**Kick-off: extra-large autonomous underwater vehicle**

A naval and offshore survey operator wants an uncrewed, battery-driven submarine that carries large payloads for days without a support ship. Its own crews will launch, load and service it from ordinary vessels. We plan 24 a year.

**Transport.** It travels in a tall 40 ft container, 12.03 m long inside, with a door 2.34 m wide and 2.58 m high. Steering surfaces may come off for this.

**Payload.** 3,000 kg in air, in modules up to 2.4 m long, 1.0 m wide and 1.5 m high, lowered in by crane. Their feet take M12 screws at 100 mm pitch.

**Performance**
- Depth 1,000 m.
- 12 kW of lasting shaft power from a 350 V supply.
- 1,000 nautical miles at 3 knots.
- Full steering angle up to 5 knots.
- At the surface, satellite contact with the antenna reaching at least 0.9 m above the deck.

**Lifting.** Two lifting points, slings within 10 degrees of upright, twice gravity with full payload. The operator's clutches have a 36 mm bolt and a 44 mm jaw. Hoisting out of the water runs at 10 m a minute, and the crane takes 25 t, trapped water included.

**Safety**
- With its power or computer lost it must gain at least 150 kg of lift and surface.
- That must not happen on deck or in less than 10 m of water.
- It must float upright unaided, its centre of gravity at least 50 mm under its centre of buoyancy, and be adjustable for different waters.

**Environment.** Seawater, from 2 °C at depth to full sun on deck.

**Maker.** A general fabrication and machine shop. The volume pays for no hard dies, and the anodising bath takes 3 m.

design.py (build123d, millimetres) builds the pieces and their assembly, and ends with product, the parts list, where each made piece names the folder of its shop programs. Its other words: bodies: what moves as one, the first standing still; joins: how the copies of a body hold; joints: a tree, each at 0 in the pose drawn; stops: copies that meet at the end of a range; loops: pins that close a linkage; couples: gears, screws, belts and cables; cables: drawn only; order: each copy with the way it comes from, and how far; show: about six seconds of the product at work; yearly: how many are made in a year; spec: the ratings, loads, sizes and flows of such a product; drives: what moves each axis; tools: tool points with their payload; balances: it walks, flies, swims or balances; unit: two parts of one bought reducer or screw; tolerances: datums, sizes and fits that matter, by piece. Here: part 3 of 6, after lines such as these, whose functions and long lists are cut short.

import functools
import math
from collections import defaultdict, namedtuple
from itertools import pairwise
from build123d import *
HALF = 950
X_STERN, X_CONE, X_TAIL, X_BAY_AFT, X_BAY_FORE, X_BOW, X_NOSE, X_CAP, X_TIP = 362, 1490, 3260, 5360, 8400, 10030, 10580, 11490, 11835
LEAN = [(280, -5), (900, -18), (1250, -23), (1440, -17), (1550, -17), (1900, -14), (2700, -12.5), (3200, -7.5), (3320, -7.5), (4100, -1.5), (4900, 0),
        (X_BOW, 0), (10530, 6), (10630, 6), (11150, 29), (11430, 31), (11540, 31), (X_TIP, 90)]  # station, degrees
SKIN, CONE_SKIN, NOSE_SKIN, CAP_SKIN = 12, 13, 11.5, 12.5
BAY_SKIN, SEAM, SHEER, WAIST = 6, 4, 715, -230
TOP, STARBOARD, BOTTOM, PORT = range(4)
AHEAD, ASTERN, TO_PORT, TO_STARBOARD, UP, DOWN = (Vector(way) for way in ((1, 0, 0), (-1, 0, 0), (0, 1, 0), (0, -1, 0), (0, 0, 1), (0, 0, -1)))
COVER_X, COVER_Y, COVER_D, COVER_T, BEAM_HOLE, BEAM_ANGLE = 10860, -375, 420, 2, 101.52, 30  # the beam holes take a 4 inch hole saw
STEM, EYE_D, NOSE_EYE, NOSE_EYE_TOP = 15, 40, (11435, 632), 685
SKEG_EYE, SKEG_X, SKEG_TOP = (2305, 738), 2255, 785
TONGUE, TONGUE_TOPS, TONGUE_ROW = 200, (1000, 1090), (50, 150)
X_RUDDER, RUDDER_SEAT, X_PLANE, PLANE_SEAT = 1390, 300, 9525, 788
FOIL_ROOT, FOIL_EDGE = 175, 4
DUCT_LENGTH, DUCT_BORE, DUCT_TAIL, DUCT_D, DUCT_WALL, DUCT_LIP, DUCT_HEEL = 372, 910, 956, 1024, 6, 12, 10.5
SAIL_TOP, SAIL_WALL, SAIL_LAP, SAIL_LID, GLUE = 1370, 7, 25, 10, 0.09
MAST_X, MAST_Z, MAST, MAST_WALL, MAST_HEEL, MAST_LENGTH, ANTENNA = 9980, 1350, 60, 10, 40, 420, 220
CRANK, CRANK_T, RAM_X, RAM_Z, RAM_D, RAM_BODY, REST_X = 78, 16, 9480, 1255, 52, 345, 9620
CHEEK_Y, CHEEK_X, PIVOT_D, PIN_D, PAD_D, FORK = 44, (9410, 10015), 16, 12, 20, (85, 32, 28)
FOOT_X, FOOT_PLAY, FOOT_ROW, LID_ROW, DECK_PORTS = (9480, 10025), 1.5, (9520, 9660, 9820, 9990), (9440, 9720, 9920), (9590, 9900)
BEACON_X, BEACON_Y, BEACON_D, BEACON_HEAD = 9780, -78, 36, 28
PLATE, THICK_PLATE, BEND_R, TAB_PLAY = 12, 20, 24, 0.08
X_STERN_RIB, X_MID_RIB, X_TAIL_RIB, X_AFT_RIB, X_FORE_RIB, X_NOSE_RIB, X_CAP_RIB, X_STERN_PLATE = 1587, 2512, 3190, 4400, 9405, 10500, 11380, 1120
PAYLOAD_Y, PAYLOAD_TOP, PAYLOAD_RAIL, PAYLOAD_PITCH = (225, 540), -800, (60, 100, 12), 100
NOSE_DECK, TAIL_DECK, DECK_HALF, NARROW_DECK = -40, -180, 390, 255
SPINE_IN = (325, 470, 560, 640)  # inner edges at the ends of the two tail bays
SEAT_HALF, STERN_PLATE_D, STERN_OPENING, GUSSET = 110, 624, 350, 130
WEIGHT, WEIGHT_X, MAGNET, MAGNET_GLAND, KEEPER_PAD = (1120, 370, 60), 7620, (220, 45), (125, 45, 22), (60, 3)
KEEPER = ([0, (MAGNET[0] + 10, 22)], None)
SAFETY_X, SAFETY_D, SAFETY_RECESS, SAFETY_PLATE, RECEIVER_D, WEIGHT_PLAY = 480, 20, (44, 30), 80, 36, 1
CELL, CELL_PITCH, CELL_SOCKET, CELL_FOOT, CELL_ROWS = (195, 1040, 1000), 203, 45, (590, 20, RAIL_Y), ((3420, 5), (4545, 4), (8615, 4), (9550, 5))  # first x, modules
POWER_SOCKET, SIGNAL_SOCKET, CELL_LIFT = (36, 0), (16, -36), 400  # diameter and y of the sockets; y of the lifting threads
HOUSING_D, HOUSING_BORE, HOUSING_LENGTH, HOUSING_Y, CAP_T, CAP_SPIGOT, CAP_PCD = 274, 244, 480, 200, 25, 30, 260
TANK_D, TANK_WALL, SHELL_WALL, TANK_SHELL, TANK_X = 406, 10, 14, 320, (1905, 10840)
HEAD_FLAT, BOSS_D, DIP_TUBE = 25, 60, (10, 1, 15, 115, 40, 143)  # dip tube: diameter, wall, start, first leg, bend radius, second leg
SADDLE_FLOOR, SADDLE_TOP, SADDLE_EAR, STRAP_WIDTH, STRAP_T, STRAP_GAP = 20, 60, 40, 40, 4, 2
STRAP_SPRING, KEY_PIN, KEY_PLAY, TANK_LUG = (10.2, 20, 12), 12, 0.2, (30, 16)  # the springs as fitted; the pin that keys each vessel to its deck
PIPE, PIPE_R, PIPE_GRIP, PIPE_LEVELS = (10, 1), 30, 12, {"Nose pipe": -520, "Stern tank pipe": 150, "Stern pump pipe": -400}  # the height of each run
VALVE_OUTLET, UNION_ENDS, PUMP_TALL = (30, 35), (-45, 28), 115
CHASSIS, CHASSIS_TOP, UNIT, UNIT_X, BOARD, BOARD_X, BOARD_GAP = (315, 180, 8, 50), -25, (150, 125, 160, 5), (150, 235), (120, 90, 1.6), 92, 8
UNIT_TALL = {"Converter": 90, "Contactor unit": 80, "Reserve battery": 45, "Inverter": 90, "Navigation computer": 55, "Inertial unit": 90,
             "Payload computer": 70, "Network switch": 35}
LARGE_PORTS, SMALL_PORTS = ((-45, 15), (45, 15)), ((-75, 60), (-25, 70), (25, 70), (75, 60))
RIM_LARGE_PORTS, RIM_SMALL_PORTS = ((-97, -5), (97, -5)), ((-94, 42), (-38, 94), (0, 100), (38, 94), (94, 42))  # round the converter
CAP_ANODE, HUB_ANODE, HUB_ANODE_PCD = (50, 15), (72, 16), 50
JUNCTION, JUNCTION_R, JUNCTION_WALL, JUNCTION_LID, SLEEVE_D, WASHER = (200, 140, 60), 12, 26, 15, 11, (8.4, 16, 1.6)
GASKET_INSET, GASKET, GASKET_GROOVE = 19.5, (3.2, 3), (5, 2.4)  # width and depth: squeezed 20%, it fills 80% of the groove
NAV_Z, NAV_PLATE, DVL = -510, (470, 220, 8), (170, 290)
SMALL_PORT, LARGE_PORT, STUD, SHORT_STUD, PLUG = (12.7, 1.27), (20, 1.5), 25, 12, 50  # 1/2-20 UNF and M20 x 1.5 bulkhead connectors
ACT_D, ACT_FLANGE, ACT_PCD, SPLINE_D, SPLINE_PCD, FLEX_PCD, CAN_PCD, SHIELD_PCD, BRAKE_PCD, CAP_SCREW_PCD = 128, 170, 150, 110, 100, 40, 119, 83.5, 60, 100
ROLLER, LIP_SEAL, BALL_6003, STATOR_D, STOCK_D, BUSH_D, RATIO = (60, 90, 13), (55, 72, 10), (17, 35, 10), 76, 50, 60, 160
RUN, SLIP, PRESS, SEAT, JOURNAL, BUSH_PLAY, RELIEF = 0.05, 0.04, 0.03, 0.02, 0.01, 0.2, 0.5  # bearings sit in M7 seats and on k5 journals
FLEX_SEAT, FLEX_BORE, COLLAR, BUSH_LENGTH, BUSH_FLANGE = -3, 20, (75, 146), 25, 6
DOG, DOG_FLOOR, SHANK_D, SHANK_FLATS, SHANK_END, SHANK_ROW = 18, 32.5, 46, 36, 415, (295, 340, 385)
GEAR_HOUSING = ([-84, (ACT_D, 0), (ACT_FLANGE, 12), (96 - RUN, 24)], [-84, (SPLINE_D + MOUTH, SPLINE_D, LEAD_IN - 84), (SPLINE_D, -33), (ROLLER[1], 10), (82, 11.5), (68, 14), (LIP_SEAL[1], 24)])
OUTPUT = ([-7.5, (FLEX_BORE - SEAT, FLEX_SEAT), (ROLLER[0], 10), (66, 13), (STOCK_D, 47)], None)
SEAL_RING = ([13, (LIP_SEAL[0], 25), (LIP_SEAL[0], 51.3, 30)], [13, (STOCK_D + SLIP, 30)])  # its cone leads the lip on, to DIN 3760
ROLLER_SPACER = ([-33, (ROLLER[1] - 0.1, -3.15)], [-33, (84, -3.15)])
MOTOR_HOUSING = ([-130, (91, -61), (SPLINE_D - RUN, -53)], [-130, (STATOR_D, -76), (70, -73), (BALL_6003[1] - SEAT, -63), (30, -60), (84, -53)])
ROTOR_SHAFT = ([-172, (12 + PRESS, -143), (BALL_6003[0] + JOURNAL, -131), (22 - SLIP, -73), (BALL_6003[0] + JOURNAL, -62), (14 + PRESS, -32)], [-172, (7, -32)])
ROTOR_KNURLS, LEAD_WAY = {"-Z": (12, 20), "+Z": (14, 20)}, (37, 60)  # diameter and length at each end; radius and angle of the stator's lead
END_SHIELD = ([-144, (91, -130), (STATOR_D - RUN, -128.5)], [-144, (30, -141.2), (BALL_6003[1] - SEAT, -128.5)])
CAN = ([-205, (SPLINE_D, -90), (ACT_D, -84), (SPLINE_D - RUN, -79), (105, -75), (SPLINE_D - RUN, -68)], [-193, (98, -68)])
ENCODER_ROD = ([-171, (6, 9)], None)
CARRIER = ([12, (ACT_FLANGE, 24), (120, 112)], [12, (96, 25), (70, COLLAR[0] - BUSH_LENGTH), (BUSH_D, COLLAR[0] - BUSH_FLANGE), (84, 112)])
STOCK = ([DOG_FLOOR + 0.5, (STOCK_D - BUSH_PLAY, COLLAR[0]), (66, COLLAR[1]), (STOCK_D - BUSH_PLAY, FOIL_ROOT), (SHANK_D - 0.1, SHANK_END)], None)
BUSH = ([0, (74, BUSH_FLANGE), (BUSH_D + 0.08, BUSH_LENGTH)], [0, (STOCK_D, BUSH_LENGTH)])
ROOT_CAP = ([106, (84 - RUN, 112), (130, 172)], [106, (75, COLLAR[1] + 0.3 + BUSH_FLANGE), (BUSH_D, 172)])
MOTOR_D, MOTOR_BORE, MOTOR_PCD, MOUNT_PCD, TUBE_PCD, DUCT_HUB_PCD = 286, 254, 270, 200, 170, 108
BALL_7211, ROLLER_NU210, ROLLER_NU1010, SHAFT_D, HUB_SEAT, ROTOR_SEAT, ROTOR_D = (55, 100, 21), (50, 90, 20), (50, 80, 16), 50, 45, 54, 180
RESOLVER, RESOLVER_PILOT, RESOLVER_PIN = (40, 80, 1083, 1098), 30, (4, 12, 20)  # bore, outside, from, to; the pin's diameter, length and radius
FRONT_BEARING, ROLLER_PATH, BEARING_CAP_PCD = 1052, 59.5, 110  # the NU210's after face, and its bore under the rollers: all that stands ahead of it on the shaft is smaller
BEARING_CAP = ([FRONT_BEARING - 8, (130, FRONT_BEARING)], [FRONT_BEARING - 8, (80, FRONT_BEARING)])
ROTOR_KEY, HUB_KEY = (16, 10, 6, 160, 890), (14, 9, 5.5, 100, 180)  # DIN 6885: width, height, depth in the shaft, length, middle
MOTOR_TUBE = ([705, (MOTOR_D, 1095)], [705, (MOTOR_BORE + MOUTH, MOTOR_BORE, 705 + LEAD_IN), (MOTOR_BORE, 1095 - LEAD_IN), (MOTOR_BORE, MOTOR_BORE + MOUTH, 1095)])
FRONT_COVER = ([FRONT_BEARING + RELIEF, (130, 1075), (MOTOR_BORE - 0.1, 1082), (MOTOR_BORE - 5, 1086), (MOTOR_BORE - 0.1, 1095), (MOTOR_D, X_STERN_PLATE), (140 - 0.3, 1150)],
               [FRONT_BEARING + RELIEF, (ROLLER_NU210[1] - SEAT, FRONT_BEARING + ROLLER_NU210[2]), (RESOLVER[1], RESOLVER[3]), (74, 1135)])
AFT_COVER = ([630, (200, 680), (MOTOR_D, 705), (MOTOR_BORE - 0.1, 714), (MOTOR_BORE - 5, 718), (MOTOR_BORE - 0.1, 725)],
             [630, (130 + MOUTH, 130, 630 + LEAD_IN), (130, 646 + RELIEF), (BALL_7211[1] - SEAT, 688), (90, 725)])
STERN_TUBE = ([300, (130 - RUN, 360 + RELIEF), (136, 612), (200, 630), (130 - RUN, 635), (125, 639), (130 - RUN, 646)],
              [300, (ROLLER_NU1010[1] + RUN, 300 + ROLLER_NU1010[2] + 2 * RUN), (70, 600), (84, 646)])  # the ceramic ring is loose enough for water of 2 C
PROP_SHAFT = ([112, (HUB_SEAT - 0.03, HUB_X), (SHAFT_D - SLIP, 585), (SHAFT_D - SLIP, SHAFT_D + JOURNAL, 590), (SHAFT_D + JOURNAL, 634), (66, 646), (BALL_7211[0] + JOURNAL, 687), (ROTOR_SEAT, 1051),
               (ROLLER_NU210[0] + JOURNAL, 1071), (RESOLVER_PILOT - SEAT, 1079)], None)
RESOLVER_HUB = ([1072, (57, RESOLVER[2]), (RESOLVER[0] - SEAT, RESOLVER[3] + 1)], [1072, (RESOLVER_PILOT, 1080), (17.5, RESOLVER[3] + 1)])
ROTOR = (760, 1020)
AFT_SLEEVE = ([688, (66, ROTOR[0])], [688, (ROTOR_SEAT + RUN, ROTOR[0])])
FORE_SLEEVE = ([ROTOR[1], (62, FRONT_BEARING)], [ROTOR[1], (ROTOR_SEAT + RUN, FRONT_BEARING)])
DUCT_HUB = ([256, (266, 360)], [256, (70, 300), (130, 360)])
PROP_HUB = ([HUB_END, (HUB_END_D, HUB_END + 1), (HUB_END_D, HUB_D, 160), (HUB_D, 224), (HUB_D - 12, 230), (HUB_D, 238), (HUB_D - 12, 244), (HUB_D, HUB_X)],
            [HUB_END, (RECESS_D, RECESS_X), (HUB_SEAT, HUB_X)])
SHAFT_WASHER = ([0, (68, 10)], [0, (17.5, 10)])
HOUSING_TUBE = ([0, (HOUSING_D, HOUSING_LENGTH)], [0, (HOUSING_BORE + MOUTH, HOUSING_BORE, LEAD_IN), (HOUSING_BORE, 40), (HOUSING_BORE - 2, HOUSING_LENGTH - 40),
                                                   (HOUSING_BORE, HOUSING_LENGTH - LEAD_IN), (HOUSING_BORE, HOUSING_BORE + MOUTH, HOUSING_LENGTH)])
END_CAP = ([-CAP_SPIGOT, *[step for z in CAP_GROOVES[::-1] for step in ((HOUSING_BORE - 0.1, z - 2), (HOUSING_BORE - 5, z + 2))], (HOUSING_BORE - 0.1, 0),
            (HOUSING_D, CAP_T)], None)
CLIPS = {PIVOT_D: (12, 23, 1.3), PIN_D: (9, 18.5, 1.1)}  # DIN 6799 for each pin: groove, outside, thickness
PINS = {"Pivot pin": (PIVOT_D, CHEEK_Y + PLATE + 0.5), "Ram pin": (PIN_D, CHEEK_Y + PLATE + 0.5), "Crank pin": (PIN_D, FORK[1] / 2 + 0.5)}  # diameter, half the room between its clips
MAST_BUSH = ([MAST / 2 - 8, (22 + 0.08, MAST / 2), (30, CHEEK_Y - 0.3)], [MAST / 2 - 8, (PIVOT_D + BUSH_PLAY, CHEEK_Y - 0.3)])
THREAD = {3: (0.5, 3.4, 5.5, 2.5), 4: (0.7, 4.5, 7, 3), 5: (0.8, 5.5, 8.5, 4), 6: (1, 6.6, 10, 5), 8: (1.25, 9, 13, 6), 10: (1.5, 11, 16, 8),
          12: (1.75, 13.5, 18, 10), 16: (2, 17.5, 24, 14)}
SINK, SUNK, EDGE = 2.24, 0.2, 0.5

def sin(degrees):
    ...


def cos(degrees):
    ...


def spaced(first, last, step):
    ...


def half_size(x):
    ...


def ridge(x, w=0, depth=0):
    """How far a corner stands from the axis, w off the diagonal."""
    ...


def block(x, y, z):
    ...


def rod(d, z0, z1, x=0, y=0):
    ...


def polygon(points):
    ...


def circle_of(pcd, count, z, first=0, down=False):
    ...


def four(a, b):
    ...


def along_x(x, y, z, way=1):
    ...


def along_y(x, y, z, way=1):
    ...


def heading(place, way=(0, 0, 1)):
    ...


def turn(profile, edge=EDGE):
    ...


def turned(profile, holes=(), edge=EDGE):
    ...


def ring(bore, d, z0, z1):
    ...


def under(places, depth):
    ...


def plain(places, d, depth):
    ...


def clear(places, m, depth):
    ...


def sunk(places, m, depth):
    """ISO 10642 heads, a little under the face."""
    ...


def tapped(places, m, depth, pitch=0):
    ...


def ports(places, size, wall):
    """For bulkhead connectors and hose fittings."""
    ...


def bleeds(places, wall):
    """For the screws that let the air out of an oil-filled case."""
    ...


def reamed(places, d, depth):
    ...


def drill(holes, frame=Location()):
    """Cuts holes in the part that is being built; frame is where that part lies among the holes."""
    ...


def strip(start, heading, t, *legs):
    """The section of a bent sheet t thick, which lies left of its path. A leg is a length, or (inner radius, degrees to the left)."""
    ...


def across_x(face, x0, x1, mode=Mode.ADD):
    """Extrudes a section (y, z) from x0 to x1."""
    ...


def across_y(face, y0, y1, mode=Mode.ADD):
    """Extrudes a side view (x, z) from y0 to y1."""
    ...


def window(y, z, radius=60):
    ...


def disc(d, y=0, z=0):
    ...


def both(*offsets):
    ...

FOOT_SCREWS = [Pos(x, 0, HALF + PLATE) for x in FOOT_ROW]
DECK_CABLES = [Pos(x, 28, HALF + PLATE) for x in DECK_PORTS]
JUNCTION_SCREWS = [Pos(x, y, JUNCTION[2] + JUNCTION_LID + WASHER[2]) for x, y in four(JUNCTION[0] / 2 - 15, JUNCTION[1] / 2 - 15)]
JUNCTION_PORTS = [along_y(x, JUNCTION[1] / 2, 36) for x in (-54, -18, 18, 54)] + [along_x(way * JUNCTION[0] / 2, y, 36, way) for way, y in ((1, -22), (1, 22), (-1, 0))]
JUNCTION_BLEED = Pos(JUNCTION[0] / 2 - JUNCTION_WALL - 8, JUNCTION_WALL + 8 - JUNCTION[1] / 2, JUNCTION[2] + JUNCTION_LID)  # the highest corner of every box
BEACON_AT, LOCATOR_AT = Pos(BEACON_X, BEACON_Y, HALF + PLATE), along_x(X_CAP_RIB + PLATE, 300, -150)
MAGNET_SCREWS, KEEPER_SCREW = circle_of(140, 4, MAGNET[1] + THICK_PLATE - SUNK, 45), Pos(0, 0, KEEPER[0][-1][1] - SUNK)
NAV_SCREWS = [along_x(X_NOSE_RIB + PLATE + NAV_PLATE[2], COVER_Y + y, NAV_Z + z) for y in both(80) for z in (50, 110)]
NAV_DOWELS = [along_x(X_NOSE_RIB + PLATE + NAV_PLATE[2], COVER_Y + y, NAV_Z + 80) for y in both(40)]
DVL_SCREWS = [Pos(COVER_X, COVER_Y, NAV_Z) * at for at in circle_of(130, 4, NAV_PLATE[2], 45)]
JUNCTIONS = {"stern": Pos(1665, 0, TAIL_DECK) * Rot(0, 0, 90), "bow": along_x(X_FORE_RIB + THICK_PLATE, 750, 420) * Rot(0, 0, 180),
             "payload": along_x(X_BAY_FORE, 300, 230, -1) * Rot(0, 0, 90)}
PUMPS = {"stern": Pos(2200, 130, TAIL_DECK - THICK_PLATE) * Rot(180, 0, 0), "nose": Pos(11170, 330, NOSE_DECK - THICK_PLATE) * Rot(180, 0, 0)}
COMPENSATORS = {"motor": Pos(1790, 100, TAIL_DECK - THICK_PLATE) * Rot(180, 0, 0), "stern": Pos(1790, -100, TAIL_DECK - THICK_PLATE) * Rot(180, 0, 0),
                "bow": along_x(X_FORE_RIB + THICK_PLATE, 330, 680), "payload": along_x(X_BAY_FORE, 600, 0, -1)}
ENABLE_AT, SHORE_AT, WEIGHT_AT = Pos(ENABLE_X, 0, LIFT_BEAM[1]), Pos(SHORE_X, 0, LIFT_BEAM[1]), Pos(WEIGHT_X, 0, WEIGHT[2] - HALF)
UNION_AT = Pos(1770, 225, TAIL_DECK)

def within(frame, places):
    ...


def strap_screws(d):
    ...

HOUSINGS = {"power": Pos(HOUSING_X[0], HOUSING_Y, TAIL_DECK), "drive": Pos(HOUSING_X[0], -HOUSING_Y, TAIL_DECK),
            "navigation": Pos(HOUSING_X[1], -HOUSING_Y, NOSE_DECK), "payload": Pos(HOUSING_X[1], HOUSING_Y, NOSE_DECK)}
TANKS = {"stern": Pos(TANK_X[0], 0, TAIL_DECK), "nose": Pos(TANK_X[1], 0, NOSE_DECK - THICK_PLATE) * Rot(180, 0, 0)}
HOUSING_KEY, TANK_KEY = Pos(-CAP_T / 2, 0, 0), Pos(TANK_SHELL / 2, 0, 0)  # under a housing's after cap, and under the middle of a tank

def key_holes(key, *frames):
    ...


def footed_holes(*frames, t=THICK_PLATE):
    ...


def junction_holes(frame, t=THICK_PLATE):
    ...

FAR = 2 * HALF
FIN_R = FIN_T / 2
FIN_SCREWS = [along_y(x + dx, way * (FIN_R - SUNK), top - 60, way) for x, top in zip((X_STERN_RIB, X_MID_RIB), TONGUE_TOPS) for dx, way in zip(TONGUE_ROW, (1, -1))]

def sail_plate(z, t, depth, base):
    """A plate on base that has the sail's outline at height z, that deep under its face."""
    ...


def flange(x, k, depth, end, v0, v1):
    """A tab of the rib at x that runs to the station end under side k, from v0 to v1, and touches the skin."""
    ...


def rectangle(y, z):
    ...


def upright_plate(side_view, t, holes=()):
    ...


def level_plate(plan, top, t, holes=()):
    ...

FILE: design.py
def make_stem():
    """The centre seam of the nose, with its tow eye."""
    aft, seam, fore, knee = X_NOSE_RIB + PLATE, X_NOSE + SEAM, X_CAP - SEAM, LEAN[-4][0]
    over_rib = flange(X_CAP_RIB, TOP, SKIN, X_CAP + 45, -STEM, STEM).start + 1
    crest = [(x, half_size(x)) for x in spaced(seam, knee, 45)] + [(fore - 22, NOSE_EYE_TOP), (fore - 6, NOSE_EYE_TOP - 8), (fore, NOSE_EYE_TOP - 24)]
    keel = [(fore, over_rib), (X_CAP_RIB, over_rib), (X_CAP_RIB, 465), (knee, 620), (10850, 750), (aft, 750), (aft, 870), (seam, 870)]
    return upright_plate(polygon(crest + keel).cut(disc(EYE_D, *NOSE_EYE)), STEM)


def make_skeg():
    fore, root = X_MID_RIB - PLATE, THICK_PLATE - TAIL_DECK
    outline = [(SKEG_X, root), (fore, root), (fore, half_size(fore)), (SKEG_X + 60, SKEG_TOP), (SKEG_X + 20, SKEG_TOP), (SKEG_X, SKEG_TOP - 20)]
    return upright_plate(polygon(outline).cut(disc(EYE_D, *SKEG_EYE)), STEM)


def fin_spine(aft, fore, inner, top):
    """Lies on the diagonal, and carries the fin on a tongue through the skin."""
    under_skin = [(x, ridge(x, THICK_PLATE / 2, SKIN) - 4) for x in spaced(fore, aft + TONGUE, 150)]
    screws = [at for at in FIN_SCREWS if aft < at.position.X < fore]
    return upright_plate(polygon([(aft, inner[0]), (fore, inner[1]), *under_skin, (aft + TONGUE, top), (aft, top)]), THICK_PLATE,
                         tapped(under(screws, FIN_R - SUNK - THICK_PLATE / 2), 8, THICK_PLATE + 3))


def make_aft_fin_spine():
    return fin_spine(X_STERN_RIB, X_MID_RIB - PLATE, SPINE_IN[:2], TONGUE_TOPS[0])


def make_fore_fin_spine():
    return fin_spine(X_MID_RIB, X_TAIL_RIB, SPINE_IN[2:], TONGUE_TOPS[1])


def make_tank_deck():
    holes = junction_holes(JUNCTIONS["stern"]) + footed_holes(PUMPS["stern"], COMPENSATORS["motor"], COMPENSATORS["stern"])
    holes += key_holes(TANK_KEY, TANKS["stern"]) + ports([UNION_AT], LARGE_PORT, THICK_PLATE + 1)
    hose_ways = [window((1615, 1720), (way * 165, way * 235), 20) for way in (1, -1)]
    return level_plate(rectangle((X_STERN_RIB, X_MID_RIB - PLATE), both(NARROW_DECK)).cut(*hose_ways), TAIL_DECK, THICK_PLATE, holes)


def make_housing_deck():
    return level_plate(rectangle((X_MID_RIB, X_TAIL_RIB), both(DECK_HALF)).cut(window((X_MID_RIB + 230, X_TAIL_RIB - 230), both(300))), TAIL_DECK, THICK_PLATE,
                       key_holes(HOUSING_KEY, HOUSINGS["power"], HOUSINGS["drive"]))


def make_nose_deck():
    plan = rectangle((X_NOSE_RIB + PLATE, X_CAP_RIB), both(DECK_HALF)).cut(window((X_NOSE_RIB + 40, X_NOSE_RIB + 160), both(340), 40))
    keys = key_holes(HOUSING_KEY, HOUSINGS["navigation"], HOUSINGS["payload"]) + key_holes(TANK_KEY, TANKS["nose"])
    return level_plate(plan, NOSE_DECK, THICK_PLATE, footed_holes(PUMPS["nose"]) + keys)


ACTUATOR_SCREWS = circle_of(ACT_PCD, 6, 24, 30)
MOTOR_SCREWS = circle_of(MOUNT_PCD, 4, X_STERN_PLATE + THICK_PLATE)
MOTOR_PORTS = [*circle_of(MOUNT_PCD, 2, X_STERN_PLATE, 225), Pos(0, 0, FRONT_COVER[0][-1][1])]  # phases, oil, resolver
BOW_SEAT = (X_FORE_RIB + THICK_PLATE - X_PLANE, SEAT_HALF)


def actuator_seat(x):
    return level_plate(rectangle(x, both(SEAT_HALF)).cut(disc(ACT_D + 0.6)), 0, THICK_PLATE, tapped(under(ACTUATOR_SCREWS, 24), 8, THICK_PLATE + 3))


def make_rudder_seat():
    return actuator_seat((X_STERN_PLATE + THICK_PLATE - X_RUDDER, X_STERN_RIB - PLATE - X_RUDDER))


def make_plane_seat():
    return actuator_seat(BOW_SEAT)


def make_seat_gusset():
    aft, fore = BOW_SEAT
    return upright_plate(polygon([(aft, -THICK_PLATE), (fore, -THICK_PLATE), (fore, -2 * THICK_PLATE), (aft, -THICK_PLATE - GUSSET)]), PLATE)


def make_stern_plate():
    plan = disc(STERN_PLATE_D).cut(disc(FRONT_COVER[0][-1][0] + 0.7), *(disc(100, at.position.X, at.position.Y) for at in circle_of(430, 4, 0)),
                                   Rot(0, 0, 45) * window(both(MOUNT_PCD / 2 + 20), both(20), 15))
    return level_plate(plan, X_STERN_PLATE + THICK_PLATE, THICK_PLATE, clear(MOTOR_SCREWS, 12, THICK_PLATE + 1))


BETWEEN_RAILS = both(PAYLOAD_Y[0] - PAYLOAD_RAIL[0] / 2)

def make_magnet_plate():
    return level_plate(rectangle(both(MAGNET[0] / 2 + 30), BETWEEN_RAILS), MAGNET[1] + THICK_PLATE, THICK_PLATE, sunk(MAGNET_SCREWS, 8, THICK_PLATE + 1))


def make_safety_plate():
    """Drawn upside down; carries the receiver of a safety pin."""
    return level_plate(rectangle(both(SAFETY_PLATE / 2), BETWEEN_RAILS), 0, THICK_PLATE, ports([Location()], LARGE_PORT, THICK_PLATE + 1))


def make_navigation_plate():
    length, width, t = NAV_PLATE
    aft = X_NOSE_RIB + PLATE
    with BuildPart() as plate:
        across_y(strip((aft, NAV_Z + 140), -90, t, 140 - BEND_R - t, (BEND_R, 90), length - BEND_R - t), COVER_Y - width / 2, COVER_Y + width / 2)
        add(rod(50, NAV_Z, NAV_Z + t, COVER_X, COVER_Y), mode=Mode.SUBTRACT)
        drill(clear(NAV_SCREWS, 10, t + 1) + reamed(NAV_DOWELS, 8, t + 2) + clear(DVL_SCREWS, 8, t + 1))
    return plate.part


# ======== Fin actuator

SPLINE_SCREWS, FLEX_SCREWS, CAN_SCREWS = circle_of(SPLINE_PCD, 12, -61, 0, True), circle_of(FLEX_PCD, 8, -8, 0, True), circle_of(CAN_PCD, 4, -90, 45, True)
SHIELD_SCREWS, BRAKE_SCREWS, STANDOFFS = circle_of(SHIELD_PCD, 3, -144, 30, True), circle_of(BRAKE_PCD, 3, -166, 0, True), circle_of(SHIELD_PCD, 3, -144, 90, True)
STANDOFF, BOARD_T = 30, 1.6
DRIVE_BOARD_SCREWS = under(STANDOFFS, -STANDOFF - BOARD_T)
ROOT_CAP_SCREWS = circle_of(CAP_SCREW_PCD, 4, ROOT_CAP[0][-1][1] - SUNK, 45)
CAN_PORT = Pos(0, 0, CAN[0][0]) * Rot(180, 0, 0)
CAN_BLEED, SEAL_BLEED = CAN_PORT * Pos(0, 42, 0), Pos(41.5, 0, GEAR_HOUSING[0][-1][1])  # one at each end: it is filled on the bench through its hose, under vacuum


def make_gear_housing():
    return turned(GEAR_HOUSING, clear(under(ACTUATOR_SCREWS, 12), 8, 13) + tapped(under(SPLINE_SCREWS, 28), 5, 14) + tapped(under(CAN_SCREWS, 6), 4, 12)
                  + bleeds([SEAL_BLEED], 12.5))


def make_actuator_output():
    """Its slot runs the way of the foil's lift, so that the bushes take that load. A pilot centres the flexspline."""
    with BuildPart() as output:
        turn(OUTPUT)
        add(block(both(DOG / 2), both(LIP_SEAL[0]), (DOG_FLOOR, FOIL_ROOT)), mode=Mode.SUBTRACT)
        drill(tapped(under(FLEX_SCREWS, 5), 8, 13) + plain([Pos(0, 0, OUTPUT[0][0]) * Rot(180, 0, 0)], 6.05, 18.5))
    return output.part


def make_seal_ring():
    return turned(SEAL_RING, edge=0.2)


def make_roller_spacer():
    return turned(ROLLER_SPACER)


def make_motor_housing():
    return turned(MOTOR_HOUSING, clear(SPLINE_SCREWS, 5, 9) + tapped(under(SHIELD_SCREWS, 14), 4, 13))


def make_rotor_shaft():
    """Knurled at both ends, under wave generator, brake hub and encoder ring."""
    return turned(ROTOR_SHAFT, edge=0.3)


def make_end_shield():
    return turned(END_SHIELD, clear(SHIELD_SCREWS, 4, 15) + tapped(under(BRAKE_SCREWS, 22) + STANDOFFS, 4, 9.5)
                  + plain(circle_of(2 * LEAD_WAY[0], 1, END_SHIELD[0][0], LEAD_WAY[1], True), 6, 17))


def make_encoder_rod():
    return turned(ENCODER_ROD, edge=0.3)


def make_actuator_can():
    return turned(CAN, clear(CAN_SCREWS, 4, 7) + ports([CAN_PORT], SMALL_PORT, 12) + bleeds([CAN_BLEED], 12))


def make_bush_carrier():
    return turned(CARRIER, clear(ACTUATOR_SCREWS, 8, 13) + tapped(under(ROOT_CAP_SCREWS, 60 - SUNK), 6, 22))


def make_stock_bush():
    return turned(BUSH)


def make_stock():
    """The flats for the yoke face fore and aft, where the foil's lift hardly strains it."""
    with BuildPart() as stock:
        turn(STOCK)
        add([block((way * (DOG - RUN) / 2, way * STOCK_D), both(STOCK_D), (0, OUTPUT[0][-1][1] + 1)) for way in (1, -1)], mode=Mode.SUBTRACT)
        add([block((way * (SHANK_FLATS - RUN) / 2, way * STOCK_D), both(STOCK_D), (FOIL_ROOT, SHANK_END)) for way in (1, -1)], mode=Mode.SUBTRACT)
        drill(tapped([along_y(0, SHANK_D / 2, z) for z in SHANK_ROW], 10, SHANK_D + 3))
    return stock.part


def make_root_cap():
    return turned(ROOT_CAP, sunk(ROOT_CAP_SCREWS, 6, 61))


def make_inner_ring(size):
    bore, d, width = size
    return ring(bore, round(bore + 0.32 * (d - bore), 1), 0, width)


def make_outer_ring(size):
    bore, d, width = size
    return ring(round(bore + 0.32 * (d - bore), 1) + 0.5, d, 0, width)


def make_lip_seal():
    bore, d, width = LIP_SEAL
    return turned(([0, (d + 0.08, width)], [0, (d - 4, 2), (bore + 4, bore - 0.4, 6), (bore - 0.4, bore + 2, width)]), edge=0.3)


def make_circular_spline():
    return turned(([-53, (SPLINE_D - RUN, -33)], [-53, (80.6, -33)]), clear(under(SPLINE_SCREWS, 8), 5, 21))


def make_flexspline():
    return turned(([-52, (80, -7), (70, FLEX_SEAT)], [-52, (77.6, -8), (FLEX_BORE, FLEX_SEAT)]), clear(FLEX_SCREWS, 8, 6), 0.2)


def make_wave_generator():
    return turned(([-62, (22, -50), (77.2, -35)], [-62, (14, -35)]))


def make_fin_stator():
    return turned(([-127, (70, -122), (STATOR_D - SLIP, -76)], [-127, (48, -122), (44, -76)]))


def make_fin_rotor():
    return ring(22, 43, -120, -78)


def make_brake_body():
    return turned(([-166, (68, -144)], [-166, (30, -144)]), clear(BRAKE_SCREWS, 4, 23))


def make_brake_hub():
    return ring(12, 29, -160, -145)


def make_encoder_ring():
    return ring(12, 25, -172, -168)


def make_encoder_magnet():
    return turned(([0, (6, 2)], None), edge=0.1)


def make_drive_board():
    top = STANDOFFS[0].position.Z - STANDOFF
    with BuildPart() as board:
        add(rod(94, top - BOARD_T, top))
        with Locations((0, 0, top - BOARD_T)):
            Box(14, 14, 2, align=(Align.CENTER, Align.CENTER, Align.MAX))
            with GridLocations(10, 40, 3, 2):
                Box(7, 10, 2.5, align=(Align.CENTER, Align.CENTER, Align.MAX))
            with Locations((-26, 0), (26, 0)):
                Cylinder(6, 13, align=(Align.CENTER, Align.CENTER, Align.MAX))
        drill(clear(DRIVE_BOARD_SCREWS, 4, 2))
    return board.part


# ======== Propulsion motor

AFT_COVER_SCREWS = circle_of(MOTOR_PCD, 8, AFT_COVER[0][1][1] + SUNK, 22.5, True)
FRONT_COVER_SCREWS = circle_of(MOTOR_PCD, 8, X_STERN_PLATE - SUNK, 22.5)
STERN_TUBE_SCREWS, DUCT_HUB_SCREWS = circle_of(TUBE_PCD, 6, 612, 30, True), circle_of(DUCT_HUB_PCD, 4, DUCT_HUB[0][0] + SUNK, 45, True)
SHAFT_ENDS = [Pos(0, 0, PROP_SHAFT[0][0]) * Rot(180, 0, 0), Pos(0, 0, PROP_SHAFT[0][-1][1])]
KEYS = ((ROTOR_KEY, ROTOR_SEAT), (HUB_KEY, HUB_SEAT))
MOTOR_BLEEDS = [along_x(-MOTOR_D / 2, 0, z, -1) for z in (ROTOR[0] - 15, ROTOR[1] + 15)]  # on top, over both ends of the stator
RESOLVER_PIN_AT = Pos(RESOLVER_PIN[2], 0, PROP_SHAFT[0][-2][1])
HUB_ANODE_SCREWS = circle_of(HUB_ANODE_PCD, 2, HUB_ANODE[1])
BEARING_CAP_SCREWS = circle_of(BEARING_CAP_PCD, 4, BEARING_CAP[0][0], 0, True)


def key_outline(key):
    width, _, _, length, middle = key
    with BuildSketch() as outline:
        with Locations((0, middle)):
            SlotOverall(length, width, rotation=90)
    return outline.face()


def keyway_top(key, d):
    return d / 2 - key[2] + key[1] + 0.3


def make_motor_tube():
    return turned(MOTOR_TUBE, tapped(under(AFT_COVER_SCREWS + FRONT_COVER_SCREWS, 25 - SUNK), 6, 17) + bleeds(MOTOR_BLEEDS, (MOTOR_D - MOTOR_BORE) / 2))


def make_front_cover():
    leads = ports(MOTOR_PORTS[:1], LARGE_PORT, 45) + ports(MOTOR_PORTS[1:2], SMALL_PORT, 45) + ports(MOTOR_PORTS[2:], SMALL_PORT, 15)
    return turned(FRONT_COVER, sunk(FRONT_COVER_SCREWS, 6, 26) + tapped(under(MOTOR_SCREWS, THICK_PLATE), 12, 28) + leads
                  + tapped(under(BEARING_CAP_SCREWS, FRONT_COVER[0][0] - BEARING_CAP[0][0]), 5, 14))


def make_bearing_cap():
    """Clamps the NU210's outer ring against its shoulder in the front cover."""
    return turned(BEARING_CAP, clear(BEARING_CAP_SCREWS, 5, 9))


def make_front_inner_ring():
    return ring(ROLLER_NU210[0], ROLLER_PATH, 0, ROLLER_NU210[2])


def make_front_outer_ring():
    """With its rollers and cage, which stay in it."""
    return ring(ROLLER_PATH + 0.1, ROLLER_NU210[1], 0, ROLLER_NU210[2])


def make_aft_cover():
    return turned(AFT_COVER, sunk(AFT_COVER_SCREWS, 6, 26) + tapped(under(STERN_TUBE_SCREWS, 18), 10, 25))


def make_stern_tube():
    return turned(STERN_TUBE, clear(STERN_TUBE_SCREWS, 10, 19) + tapped(under(DUCT_HUB_SCREWS, 44 - SUNK), 10, 29))


def make_propeller_shaft():
    with BuildPart() as shaft:
        turn(PROP_SHAFT)
        for key, d in KEYS:
            across_x(key_outline(key), d / 2 - key[2], d, Mode.SUBTRACT)
        drill(tapped(SHAFT_ENDS, 16, 38) + reamed([RESOLVER_PIN_AT], RESOLVER_PIN[0], RESOLVER_PIN[1] / 2 + 2))
    return shaft.part


def make_key(key, d):
    with BuildPart() as bar:
        across_x(key_outline(key), d / 2 - key[2], d / 2 - key[2] + key[1])
    return bar.part


def make_aft_sleeve():
    return turned(AFT_SLEEVE)


def make_fore_sleeve():
    return turned(FORE_SLEEVE)


def make_shaft_washer():
    return turned(SHAFT_WASHER, tapped(under(HUB_ANODE_SCREWS, HUB_ANODE[1] - 10), 5, 12))


def make_resolver_hub():
    """Centred on the shaft's pilot and clocked by a pin. It takes the end screw's load past the resolver to the bearings and the rotor."""
    return turned(RESOLVER_HUB, plain([RESOLVER_PIN_AT * Pos(0, 0, 1) * Rot(180, 0, 0)], RESOLVER_PIN[0] + 0.1, RESOLVER_PIN[1] / 2 + 1))


def make_duct_hub():
    return turned(DUCT_HUB, sunk(DUCT_HUB_SCREWS, 10, 45))


def make_propeller_hub():
    with BuildPart() as hub:
        turn(PROP_HUB)
        add(block((0, keyway_top(HUB_KEY, HUB_SEAT)), both(HUB_KEY[0] / 2 + 0.01), (0, DUCT_LENGTH)), mode=Mode.SUBTRACT)
    return hub.part


def make_motor_stator():
    aft, fore = ROTOR
    return turned(([aft - 28, (240, aft), (MOTOR_BORE - 0.1, fore), (240, fore + 28)], [aft - 28, (192, aft), (ROTOR_D + 2, fore), (192, fore + 28)]))


def make_motor_rotor():
    with BuildPart() as rotor:
        turn(([ROTOR[0], (ROTOR_D, ROTOR[1])], [ROTOR[0], (ROTOR_SEAT + SLIP, ROTOR[1])]))
        add(block((0, keyway_top(*KEYS[0])), both(ROTOR_KEY[0] / 2 + 0.01), ROTOR), mode=Mode.SUBTRACT)
        add([at * rod(28, *ROTOR) for at in circle_of(115, 6, 0, 30)], mode=Mode.SUBTRACT)
    return rotor.part


def make_seal_seat():
    return ring(SHAFT_D + 2, 84.08, 600, 612)


def make_seal_head():
    return ring(SHAFT_D - 0.08, 68, 612, 634)


def make_resolver_stator():
    return ring(60, RESOLVER[1] - SLIP, RESOLVER[2] + 1, RESOLVER[3])


def make_resolver_rotor():
    return ring(RESOLVER[0], 58, *RESOLVER[2:])


# ======== Mast, drawn about its pivot and stowed

MAST_AT = Pos(MAST_X, 0, MAST_Z)
CRANK_EYE = Vector(CRANK * cos(45), 0, -CRANK * sin(45))
RAM_LINE = MAST_AT.position + CRANK_EYE - Vector(RAM_X, 0, RAM_Z)
RAM_AT = Pos(RAM_X, 0, RAM_Z) * Rot(0, -math.degrees(math.atan2(RAM_LINE.Z, RAM_LINE.X)), 0)
REST_Z = MAST_Z - MAST / 2 - PAD_D / 2
ANTENNA_SCREWS = [Rot(angle, 0, 0) * Pos(20 - MAST_LENGTH, 0, MAST / 2 - SUNK) for angle in (0, 180)]


def make_mast_foot():
    """Fills the sail's skirt, which it holds sideways."""
    with BuildPart() as foot:
        sail_plate(HALF + PLATE, PLATE, SAIL_WALL + FOOT_PLAY, HALF)
        add(block(FOOT_X, both(HALF), (0, FAR)), mode=Mode.INTERSECT)
        drill(clear(FOOT_SCREWS, 10, PLATE + 1) + plain(DECK_CABLES, 24, PLATE + 1) + tapped([BEACON_AT], 10, PLATE + 4))
    return foot.part


def make_grommet():
    return turned(([-PLATE - SKIN, (24.6, 0), (30, 3)], [-PLATE - SKIN, (8, 3)]))


def make_mast_cheek():
    (aft, fore), foot, top = CHEEK_X, HALF + PLATE, SAIL_TOP + GLUE
    outline = polygon([(aft + 110, foot), (fore, foot), (fore, top), (aft, top), (aft, RAM_Z + 55), (aft + 40, RAM_Z - 25), (aft + 110, RAM_Z - 75)])
    pins = reamed([along_y(MAST_X, PLATE / 2, MAST_Z)], PIVOT_D, PLATE + 2) + reamed([along_y(RAM_X, PLATE / 2, RAM_Z), along_y(REST_X, PLATE / 2, REST_Z)], PIN_D, PLATE + 2)
    return upright_plate(outline.cut(window((aft + 190, fore - 90), (foot + 70, RAM_Z - 20))), PLATE, pins + tapped([Pos(x, 0, top) for x in LID_ROW], 6, 17))


def make_mast():
    inside = both(MAST / 2 - MAST_WALL)
    with BuildPart() as mast:
        across_x(rectangle(both(MAST / 2), both(MAST / 2)).cut(rectangle(inside, inside)), -MAST_LENGTH, MAST_HEEL)
        drill(reamed([along_y(0, MAST / 2, 0)], 22, MAST + 2) + sunk(ANTENNA_SCREWS, 5, MAST_WALL + 1))
    return mast.part


def make_mast_crank():
    x, z, r = CRANK_EYE.X, CRANK_EYE.Z, FORK[2] / 2
    outline = polygon([(-MAST / 2, -MAST / 2), (x - r * sin(25), z - r * cos(25)), (x + r * cos(40), z + r * sin(40)), (MAST_HEEL, -MAST / 2)]).fuse(disc(2 * r, x, z))
    return upright_plate(outline, CRANK_T, reamed([along_y(x, CRANK_T / 2, z)], PIN_D, CRANK_T + 2))


def make_mast_bush():
    return turned(MAST_BUSH, edge=0.3)


def pin_outline(name):
    d, half = PINS[name]
    groove, _, t = CLIPS[d]
    clip, shank = half + t + RUN, d - SLIP
    return [-clip - 3, (shank, -clip), (groove, -half), (shank, half), (groove, clip), (shank, clip + 3)], None


def make_pivot_pin():
    return turned(pin_outline("Pivot pin"), edge=0.3)


def make_ram_pin():
    return turned(pin_outline("Ram pin"), edge=0.3)


def make_crank_pin():
    return turned(pin_outline("Crank pin"), edge=0.3)


def make_clip(d):
    groove, outside, t = CLIPS[d]
    with BuildPart() as clip:
        extrude(disc(outside).cut(disc(groove), rectangle((0, outside), both(0.425 * groove))), t, dir=(0, 0, 1))
    return clip.part


def make_rest_pad():
    return ring(PIN_D - 0.4, PAD_D, -CHEEK_Y + 0.5, CHEEK_Y - 0.5)


def make_antenna():
    with BuildPart() as antenna:
        across_x(window(both(MAST / 2), both(MAST / 2), 12), -MAST_LENGTH - ANTENNA, -MAST_LENGTH)
        fillet(antenna.faces().sort_by(Axis.X)[0].edges(), 10)
        across_x(window(*[both(MAST / 2 - MAST_WALL - 0.25)] * 2, 4), -MAST_LENGTH, 40 - MAST_LENGTH)
        drill(tapped(under(ANTENNA_SCREWS, MAST_WALL - SUNK), 5, 12))
    return antenna.part


def make_recovery_beacon():
    """Stands beside the mast, its head flush in the sail's top."""
    tall = SAIL_TOP + SAIL_LID - HALF - PLATE
    return turned(([-10, (10, 0), (22, 20), (BEACON_D, tall - 30), (BEACON_HEAD, tall)], None))


def make_ram_body():
    with BuildPart() as ram:
        across_x(disc(RAM_D), 10, RAM_BODY)
        across_y(disc(FORK[2]), 0.3 - CHEEK_Y, CHEEK_Y - 0.3)
        add(rod(16, -RAM_D / 2 - 14, 0, 70))
        across_y(disc(PIN_D + 0.1), -CHEEK_Y, CHEEK_Y, Mode.SUBTRACT)
        across_x(disc(20.1), 105, RAM_BODY, Mode.SUBTRACT)
    return ram.part


def make_ram_rod():
    (length, width, depth), eye = FORK, RAM_LINE.length
    with BuildPart() as ram:
        across_y(rectangle((eye - length, eye), both(depth / 2)).fuse(disc(depth, eye)), -width / 2, width / 2)
        add(block((eye - length + 10, eye + depth), both(CRANK_T / 2 + 0.3), both(depth)), mode=Mode.SUBTRACT)
        across_y(disc(PIN_D + 0.1, eye), -width, width, Mode.SUBTRACT)
        across_x(disc(20), 225, eye - length)
    return ram.part


# ======== Pressure housings, drawn along z with y up

END_CAP_SCREWS = circle_of(CAP_PCD, 6, CAP_T)
CAP_ENDS = [Rot(0, 180, 0), Pos(0, 0, HOUSING_LENGTH)]
CAP_PORTS = {name: [(Pos(x, y, CAP_T), size) for spots, size in zip(rows, (LARGE_PORT, SMALL_PORT)) for x, y in spots] for name, rows in (
    ("Power cap", (LARGE_PORTS, SMALL_PORTS)), ("Converter cap", (RIM_LARGE_PORTS, RIM_SMALL_PORTS)), ("Signal cap", ((), SMALL_PORTS)), ("Blind cap", ()))}
CAP_ANODE_AT = Pos(0, -60, CAP_T)
CHASSIS_AT = Plane((0, CHASSIS_TOP, -CAP_SPIGOT), x_dir=(0, 0, -1), z_dir=(0, 1, 0)).location  # on its cap
CHASSIS_SCREWS = [along_x(CHASSIS[2], y, 11 - CHASSIS[3]) for y in both(60)]
UNIT_SCREWS = [Pos(x, y, UNIT[3]) for x, y in four(55, UNIT[2] / 2 - 8)[::2]]
SHELVES = [Pos(UNIT_X[0], 0, 0), Pos(UNIT_X[1], 0, -CHASSIS[2]) * Rot(180, 0, 0)]
COLD_SEAT = Pos(0, 0, -CAP_SPIGOT) * Rot(180, 0, 0)  # inverter and converter lie on a cap each, in thermal paste: it takes their 400 W and 275 W of loss straight to the sea
PROBE_AT = Pos(0, -105, -CAP_SPIGOT) * Rot(180, 0, 0)
BOARD_AT = Pos(BOARD_X, 0, -CHASSIS[2] - BOARD_GAP) * Rot(180, 0, 0)
BOARD_HOLES = [Pos(x, y, 0) for x, y in four(BOARD[0] / 2 - 5, BOARD[1] / 2 - 5)]


def make_housing_tube():
    """Seal bores H8 on f7."""
    return turned(HOUSING_TUBE, tapped([end * at for end in CAP_ENDS for at in under(END_CAP_SCREWS, CAP_T)], 5, 17))


def end_cap(name, inside):
    holes = [hole for at, size in CAP_PORTS[name] for hole in ports([at], size, CAP_T + CAP_SPIGOT)]
    holes += plain([along_y(0, -HOUSING_D / 2, CAP_T / 2, -1)], KEY_PIN + KEY_PLAY, KEY_PIN)
    return turned(END_CAP, holes + clear(END_CAP_SCREWS, 5, CAP_T + 1) + tapped([CAP_ANODE_AT], 6, 12) + inside)


CHASSIS_TAPS, COLD_SEAT_TAPS = tapped(within(CHASSIS_AT, under(CHASSIS_SCREWS, CHASSIS[2])), 6, 17), tapped(within(COLD_SEAT, under(UNIT_SCREWS, UNIT[3])), 5, 10)


def make_power_cap():
    return end_cap("Power cap", CHASSIS_TAPS)


def make_signal_cap():
    return end_cap("Signal cap", CHASSIS_TAPS)


def make_converter_cap():
    return end_cap("Converter cap", COLD_SEAT_TAPS)


def make_blind_cap():
    return end_cap("Blind cap", COLD_SEAT_TAPS)


def make_chassis():
    """Carries the heat of the small units, 70 W at most, into the end cap."""
    length, width, t, flange_depth = CHASSIS
    with BuildPart() as chassis:
        across_y(strip((t, -flange_depth), 90, t, flange_depth - 3 * t, (2 * t, -90), length - 3 * t), -width / 2, width / 2)
        drill(clear(CHASSIS_SCREWS, 6, t + 1) + tapped([shelf * at for shelf in SHELVES for at in under(UNIT_SCREWS, UNIT[3])], 5, t + 2)
              + tapped(within(BOARD_AT, under(BOARD_HOLES, BOARD_GAP)), 3, t + 2))
    return chassis.part


def make_electronics(name):
    length, width, foot, sole = UNIT
    with BuildPart() as unit:
        extrude(window(both(length / 2), both(foot / 2), 6), sole, dir=(0, 0, 1))
        extrude(window(both(length / 2), both(width / 2), 6), UNIT_TALL[name], dir=(0, 0, 1))
        drill(clear(UNIT_SCREWS, 5, sole + 1))
    return unit.part


def make_leak_probe():
    return turned(([0, (16, 4), (8, 10)], None))


def make_safety_board():
    with BuildPart() as board:
        Box(*BOARD, align=(Align.CENTER, Align.CENTER, Align.MIN))
        with Locations(*BOARD_HOLES):
            Hole(1.6)
    return board.part


# ======== Saddles and trim tanks

def saddle(d):
    section = rectangle(both(d / 2 + SADDLE_EAR), (0, SADDLE_TOP)).cut(disc(d, 0, SADDLE_FLOOR + d / 2))
    with BuildPart() as seat:
        across_x(section, *both(THICK_PLATE / 2))
        drill(tapped(under(strap_screws(d), STRAP_T + STRAP_GAP), 10, 30))
    return seat.part


def strap(d):
    ear, low = SADDLE_EAR - 3 * STRAP_T, SADDLE_TOP + STRAP_GAP
    leg, knee = SADDLE_FLOOR + d / 2 - low - 3 * STRAP_T, (2 * STRAP_T, 90)
    with BuildPart() as band:
        across_x(strip((-d / 2 - SADDLE_EAR, low), 0, STRAP_T, ear, knee, leg, (d / 2, -180), leg, knee, ear), *both(STRAP_WIDTH / 2))
        drill(clear(strap_screws(d), 10, STRAP_T + 1))
    return band.part


def make_strap_spring():
    """Pressed 4.8 mm. At 1000 m a tank shrinks and lets its strap go by 1.1, a housing by 0.65: 0.7 of the 0.9 kN are left."""
    bore, d, tall = STRAP_SPRING
    return ring(bore, d, 0, tall)


def make_housing_saddle():
    return saddle(HOUSING_D)


def make_tank_saddle():
    return saddle(TANK_D)


def make_housing_strap():
    return strap(HOUSING_D)


def make_tank_strap():
    return strap(TANK_D)


HEAD_R = TANK_D / 2 - TANK_WALL
HEAD_DEPTH = math.sqrt(HEAD_R ** 2 - HEAD_FLAT ** 2)
BOSS_SEAT = HEAD_DEPTH - math.sqrt((TANK_D ** 2 - BOSS_D ** 2) / 4)
TANK_BOSS = ([BOSS_SEAT - 8, (BOSS_D + 6, BOSS_SEAT), (BOSS_D - 0.2, 24)], None)
HEAD_PORT = Pos(0, 0, TANK_BOSS[0][0]) * Rot(180, 0, 0)


def make_tank_shell():
    with BuildPart() as shell:
        extrude(disc(TANK_D).cut(disc(TANK_D - 2 * SHELL_WALL)), TANK_SHELL, dir=(0, 0, 1))
    return shell.part


def make_tank_head():
    """A true hemisphere: the flat by which it is spun is cut out for the boss."""
    with BuildPart() as head:
        with Locations((0, 0, HEAD_DEPTH)):
            Sphere(TANK_D / 2, arc_size2=0, align=None)
            Sphere(HEAD_R, mode=Mode.SUBTRACT)
        drill(plain([Pos(0, 0, -TANK_WALL - 2) * Rot(180, 0, 0)], BOSS_D, 2 * TANK_WALL))
    return head.part


def make_tank_boss():
    return turned(TANK_BOSS, ports([HEAD_PORT], SMALL_PORT, STUD) + plain([Pos(0, 0, TANK_BOSS[0][-1][1])], DIP_TUBE[0] + 0.1, 14))


def make_dip_tube():
    """Draws from 9 mm over the bottom of the tank."""
    d, wall, start, first, radius, second = DIP_TUBE
    with BuildPart() as tube:
        with BuildLine(Plane.YZ) as path:
            FilletPolyline((0, start), (0, start + first + radius), (-radius - second, start + first + radius), radius=radius)
        sweep(Pos(0, 0, start) * disc(d).cut(disc(d - 2 * wall)), path.line)
    return tube.part


def make_tank_lug():
    """Welded under the shell, where it takes the key pin."""
    d, tall = TANK_LUG
    with BuildPart() as lug:
        extrude(disc(d), tall, dir=(0, 0, 1))
        drill(plain([Pos(0, 0, tall)], KEY_PIN + KEY_PLAY, tall + 1))
    return lug.part


def lying(frame, d):
    return frame * Plane((0, 0, SADDLE_FLOOR + d / 2), x_dir=(0, 1, 0), z_dir=(1, 0, 0)).location


TANK_ENDS = [Pos(0, 0, -HEAD_DEPTH), Pos(0, 0, TANK_SHELL + HEAD_DEPTH) * Rot(180, 0, 0)]

TANK_VALVES = {name: Plane((lying(TANKS[name], TANK_D) * TANK_ENDS[0] * HEAD_PORT).position, x_dir=way, z_dir=ASTERN).location for name, way in (("stern", UP), ("nose", DOWN))}
VALVE_MOUTH, PUMP_PORT = along_x(VALVE_OUTLET[0], 0, VALVE_OUTLET[1]), Pos(60, 0, PUMP_TALL)
UNION_MOUTHS = [Pos(0, 0, UNION_ENDS[0]) * Rot(180, 0, 0), Pos(0, 0, UNION_ENDS[1])]
PIPE_ENDS = {"Nose pipe": (TANK_VALVES["nose"] * VALVE_MOUTH, PUMPS["nose"] * PUMP_PORT), "Stern tank pipe": (TANK_VALVES["stern"] * VALVE_MOUTH, UNION_AT * UNION_MOUTHS[1]),
             "Stern pump pipe": (UNION_AT * UNION_MOUTHS[0], PUMPS["stern"] * PUMP_PORT)}


def pipe_line(name):
    """A trim pipe's place, and its first leg, run and second leg. Both ends point the same way, so that it goes on in one move."""
    first, second = under(PIPE_ENDS[name], PIPE_GRIP)
    run = Vector(*tuple(second.position - first.position)[:2])
    return Plane(first.position, x_dir=run, z_dir=heading(first)).location, (abs(PIPE_LEVELS[name] - first.position.Z), run.length, abs(PIPE_LEVELS[name] - second.position.Z))


def pipe(name):
    """Holds the tank's few bar against the sea's 101, at 50 MPa."""
    (d, wall), (first, run, second) = PIPE, pipe_line(name)[1]
    with BuildPart() as tube:
        with BuildLine(Plane.XZ) as path:
            FilletPolyline((0, 0), (0, first), (run, first), (run, first - second), radius=PIPE_R)
        sweep(disc(d).cut(disc(d - 2 * wall)), path.line)
    return tube.part


def make_nose_pipe():
    return pipe("Nose pipe")


def make_stern_tank_pipe():
    return pipe("Stern tank pipe")


def make_stern_pump_pipe():
    return pipe("Stern pump pipe")


# ======== Junction boxes, oil-filled

TERMINAL_SCREWS = [Pos(x, -15, 23) for x in both(42)]


def junction_plan(inset=0):
    return window(both(JUNCTION[0] / 2 - inset), both(JUNCTION[1] / 2 - inset), JUNCTION_R)


def gasket_line(width):
    """A band round the inner wall of the groove."""
    edge = lambda off: window(both(JUNCTION[0] / 2 - GASKET_INSET + off), both(JUNCTION[1] / 2 - GASKET_INSET + off), JUNCTION_R + off)
    return edge(width - GASKET_GROOVE[0] / 2).cut(edge(-GASKET_GROOVE[0] / 2))


def make_junction_box():
    floor, top = JUNCTION_LID, JUNCTION[2]
    with BuildPart() as box:
        extrude(junction_plan(), top, dir=(0, 0, 1))
        extrude(Pos(0, 0, floor) * junction_plan(JUNCTION_WALL), top, dir=(0, 0, 1), mode=Mode.SUBTRACT)
        extrude(Pos(0, 0, top) * gasket_line(GASKET_GROOVE[0]), GASKET_GROOVE[1], dir=(0, 0, -1), mode=Mode.SUBTRACT)
        drill(plain(under(JUNCTION_SCREWS, WASHER[2] + JUNCTION_LID), SLEEVE_D + 0.5, top + 1) + ports(JUNCTION_PORTS, SMALL_PORT, JUNCTION_WALL)
              + tapped(under(TERMINAL_SCREWS, 8), 4, 9))
    return box.part


def make_junction_gasket():
    return level_plate(gasket_line(GASKET[0]), JUNCTION[2] - GASKET_GROOVE[1] + GASKET[1], GASKET[1])


def make_junction_lid():
    """Of metal: between its four screws it bows 0.02 against the gasket's 0.6 of squeeze."""
    return level_plate(junction_plan(), JUNCTION[2] + JUNCTION_LID, JUNCTION_LID, clear(under(JUNCTION_SCREWS, WASHER[2]), 8, JUNCTION_LID + 1) + bleeds([JUNCTION_BLEED], JUNCTION_LID))


def make_junction_sleeve():
    """The lid is screwed down on it, which takes the preload off the plastic."""
    return ring(WASHER[0], SLEEVE_D, -WASHER[2] - JUNCTION_LID - JUNCTION[2], -WASHER[2] - JUNCTION_LID)


def make_washer(size=WASHER):
    bore, d, t = size
    return ring(bore, d, 0, t)


def make_terminal_block():
    with BuildPart() as terminals:
        add(block(both(50), (-27, -3), (JUNCTION_LID, 23)))
        add([block((x - 3, x + 3), (-27, -3), (23, 38)) for x in range(-28, 29, 8)])
        drill(clear(TERMINAL_SCREWS, 4, 9))
    return terminals.part


# ======== Drop weight

def make_drop_weight():
    """Hangs on its keeper. Two safety pins go up through it, and are pulled by their lanyards only once the vehicle is afloat."""
    (length, width, t), mouths = WEIGHT, [Pos(x, 0, -WEIGHT[2]) * Rot(180, 0, 0) for x in both(SAFETY_X)]
    return level_plate(window(both(length / 2), both(width / 2), 40), 0, t, tapped([Location()], 16, 30) + plain(mouths, SAFETY_D + 4, t + 1) + plain(mouths, *SAFETY_RECESS))


def make_keeper():
    """Faced and plated. On one screw over a rubber pad it finds the magnet's face by itself, and the weight cannot peel it off."""
    return turned(KEEPER, sunk([KEEPER_SCREW], 16, KEEPER[0][-1][1] + 1), 1)


def make_keeper_pad():
    return ring(THREAD[16][1], KEEPER_PAD[0], 0, KEEPER_PAD[1])


RECEIVER_LENGTH = PAYLOAD_TOP - THICK_PLATE - WEIGHT_AT.position.Z - WEIGHT_PLAY


def make_pin_receiver():
    """Ends just over the weight, which it keeps from rocking."""
    stud_end = 2 - THICK_PLATE
    return turned(([stud_end, (LARGE_PORT[0], 0), (RECEIVER_D, RECEIVER_LENGTH)], [20, (SAFETY_D, RECEIVER_LENGTH)]), edge=1)


def make_safety_pin():
    """Its head stands just clear of the weight's recess, so that it is free to pull. Its locking balls are left undrawn"""
    (d, depth), face, shank = SAFETY_RECESS, RECEIVER_LENGTH + WEIGHT_PLAY + WEIGHT[2], SAFETY_D - 0.1
    head = face - depth + WEIGHT_PLAY
    with BuildPart() as pin:
        turn(([22, (shank, head - 0.3 * (d - 4 - shank)), (shank, d - 4, head), (d - 4, head + 8)], None), 1)
        across_y(rectangle(both(14), (head + 8, face - 1)).cut(disc(12, 0, face - 11)), *both(2))
    return pin.part


# ======== Bought units

CELL_EYES = [Pos(0, y, CELL[2]) for y in both(CELL_LIFT)]  # M16, for the eye bolts of its sling
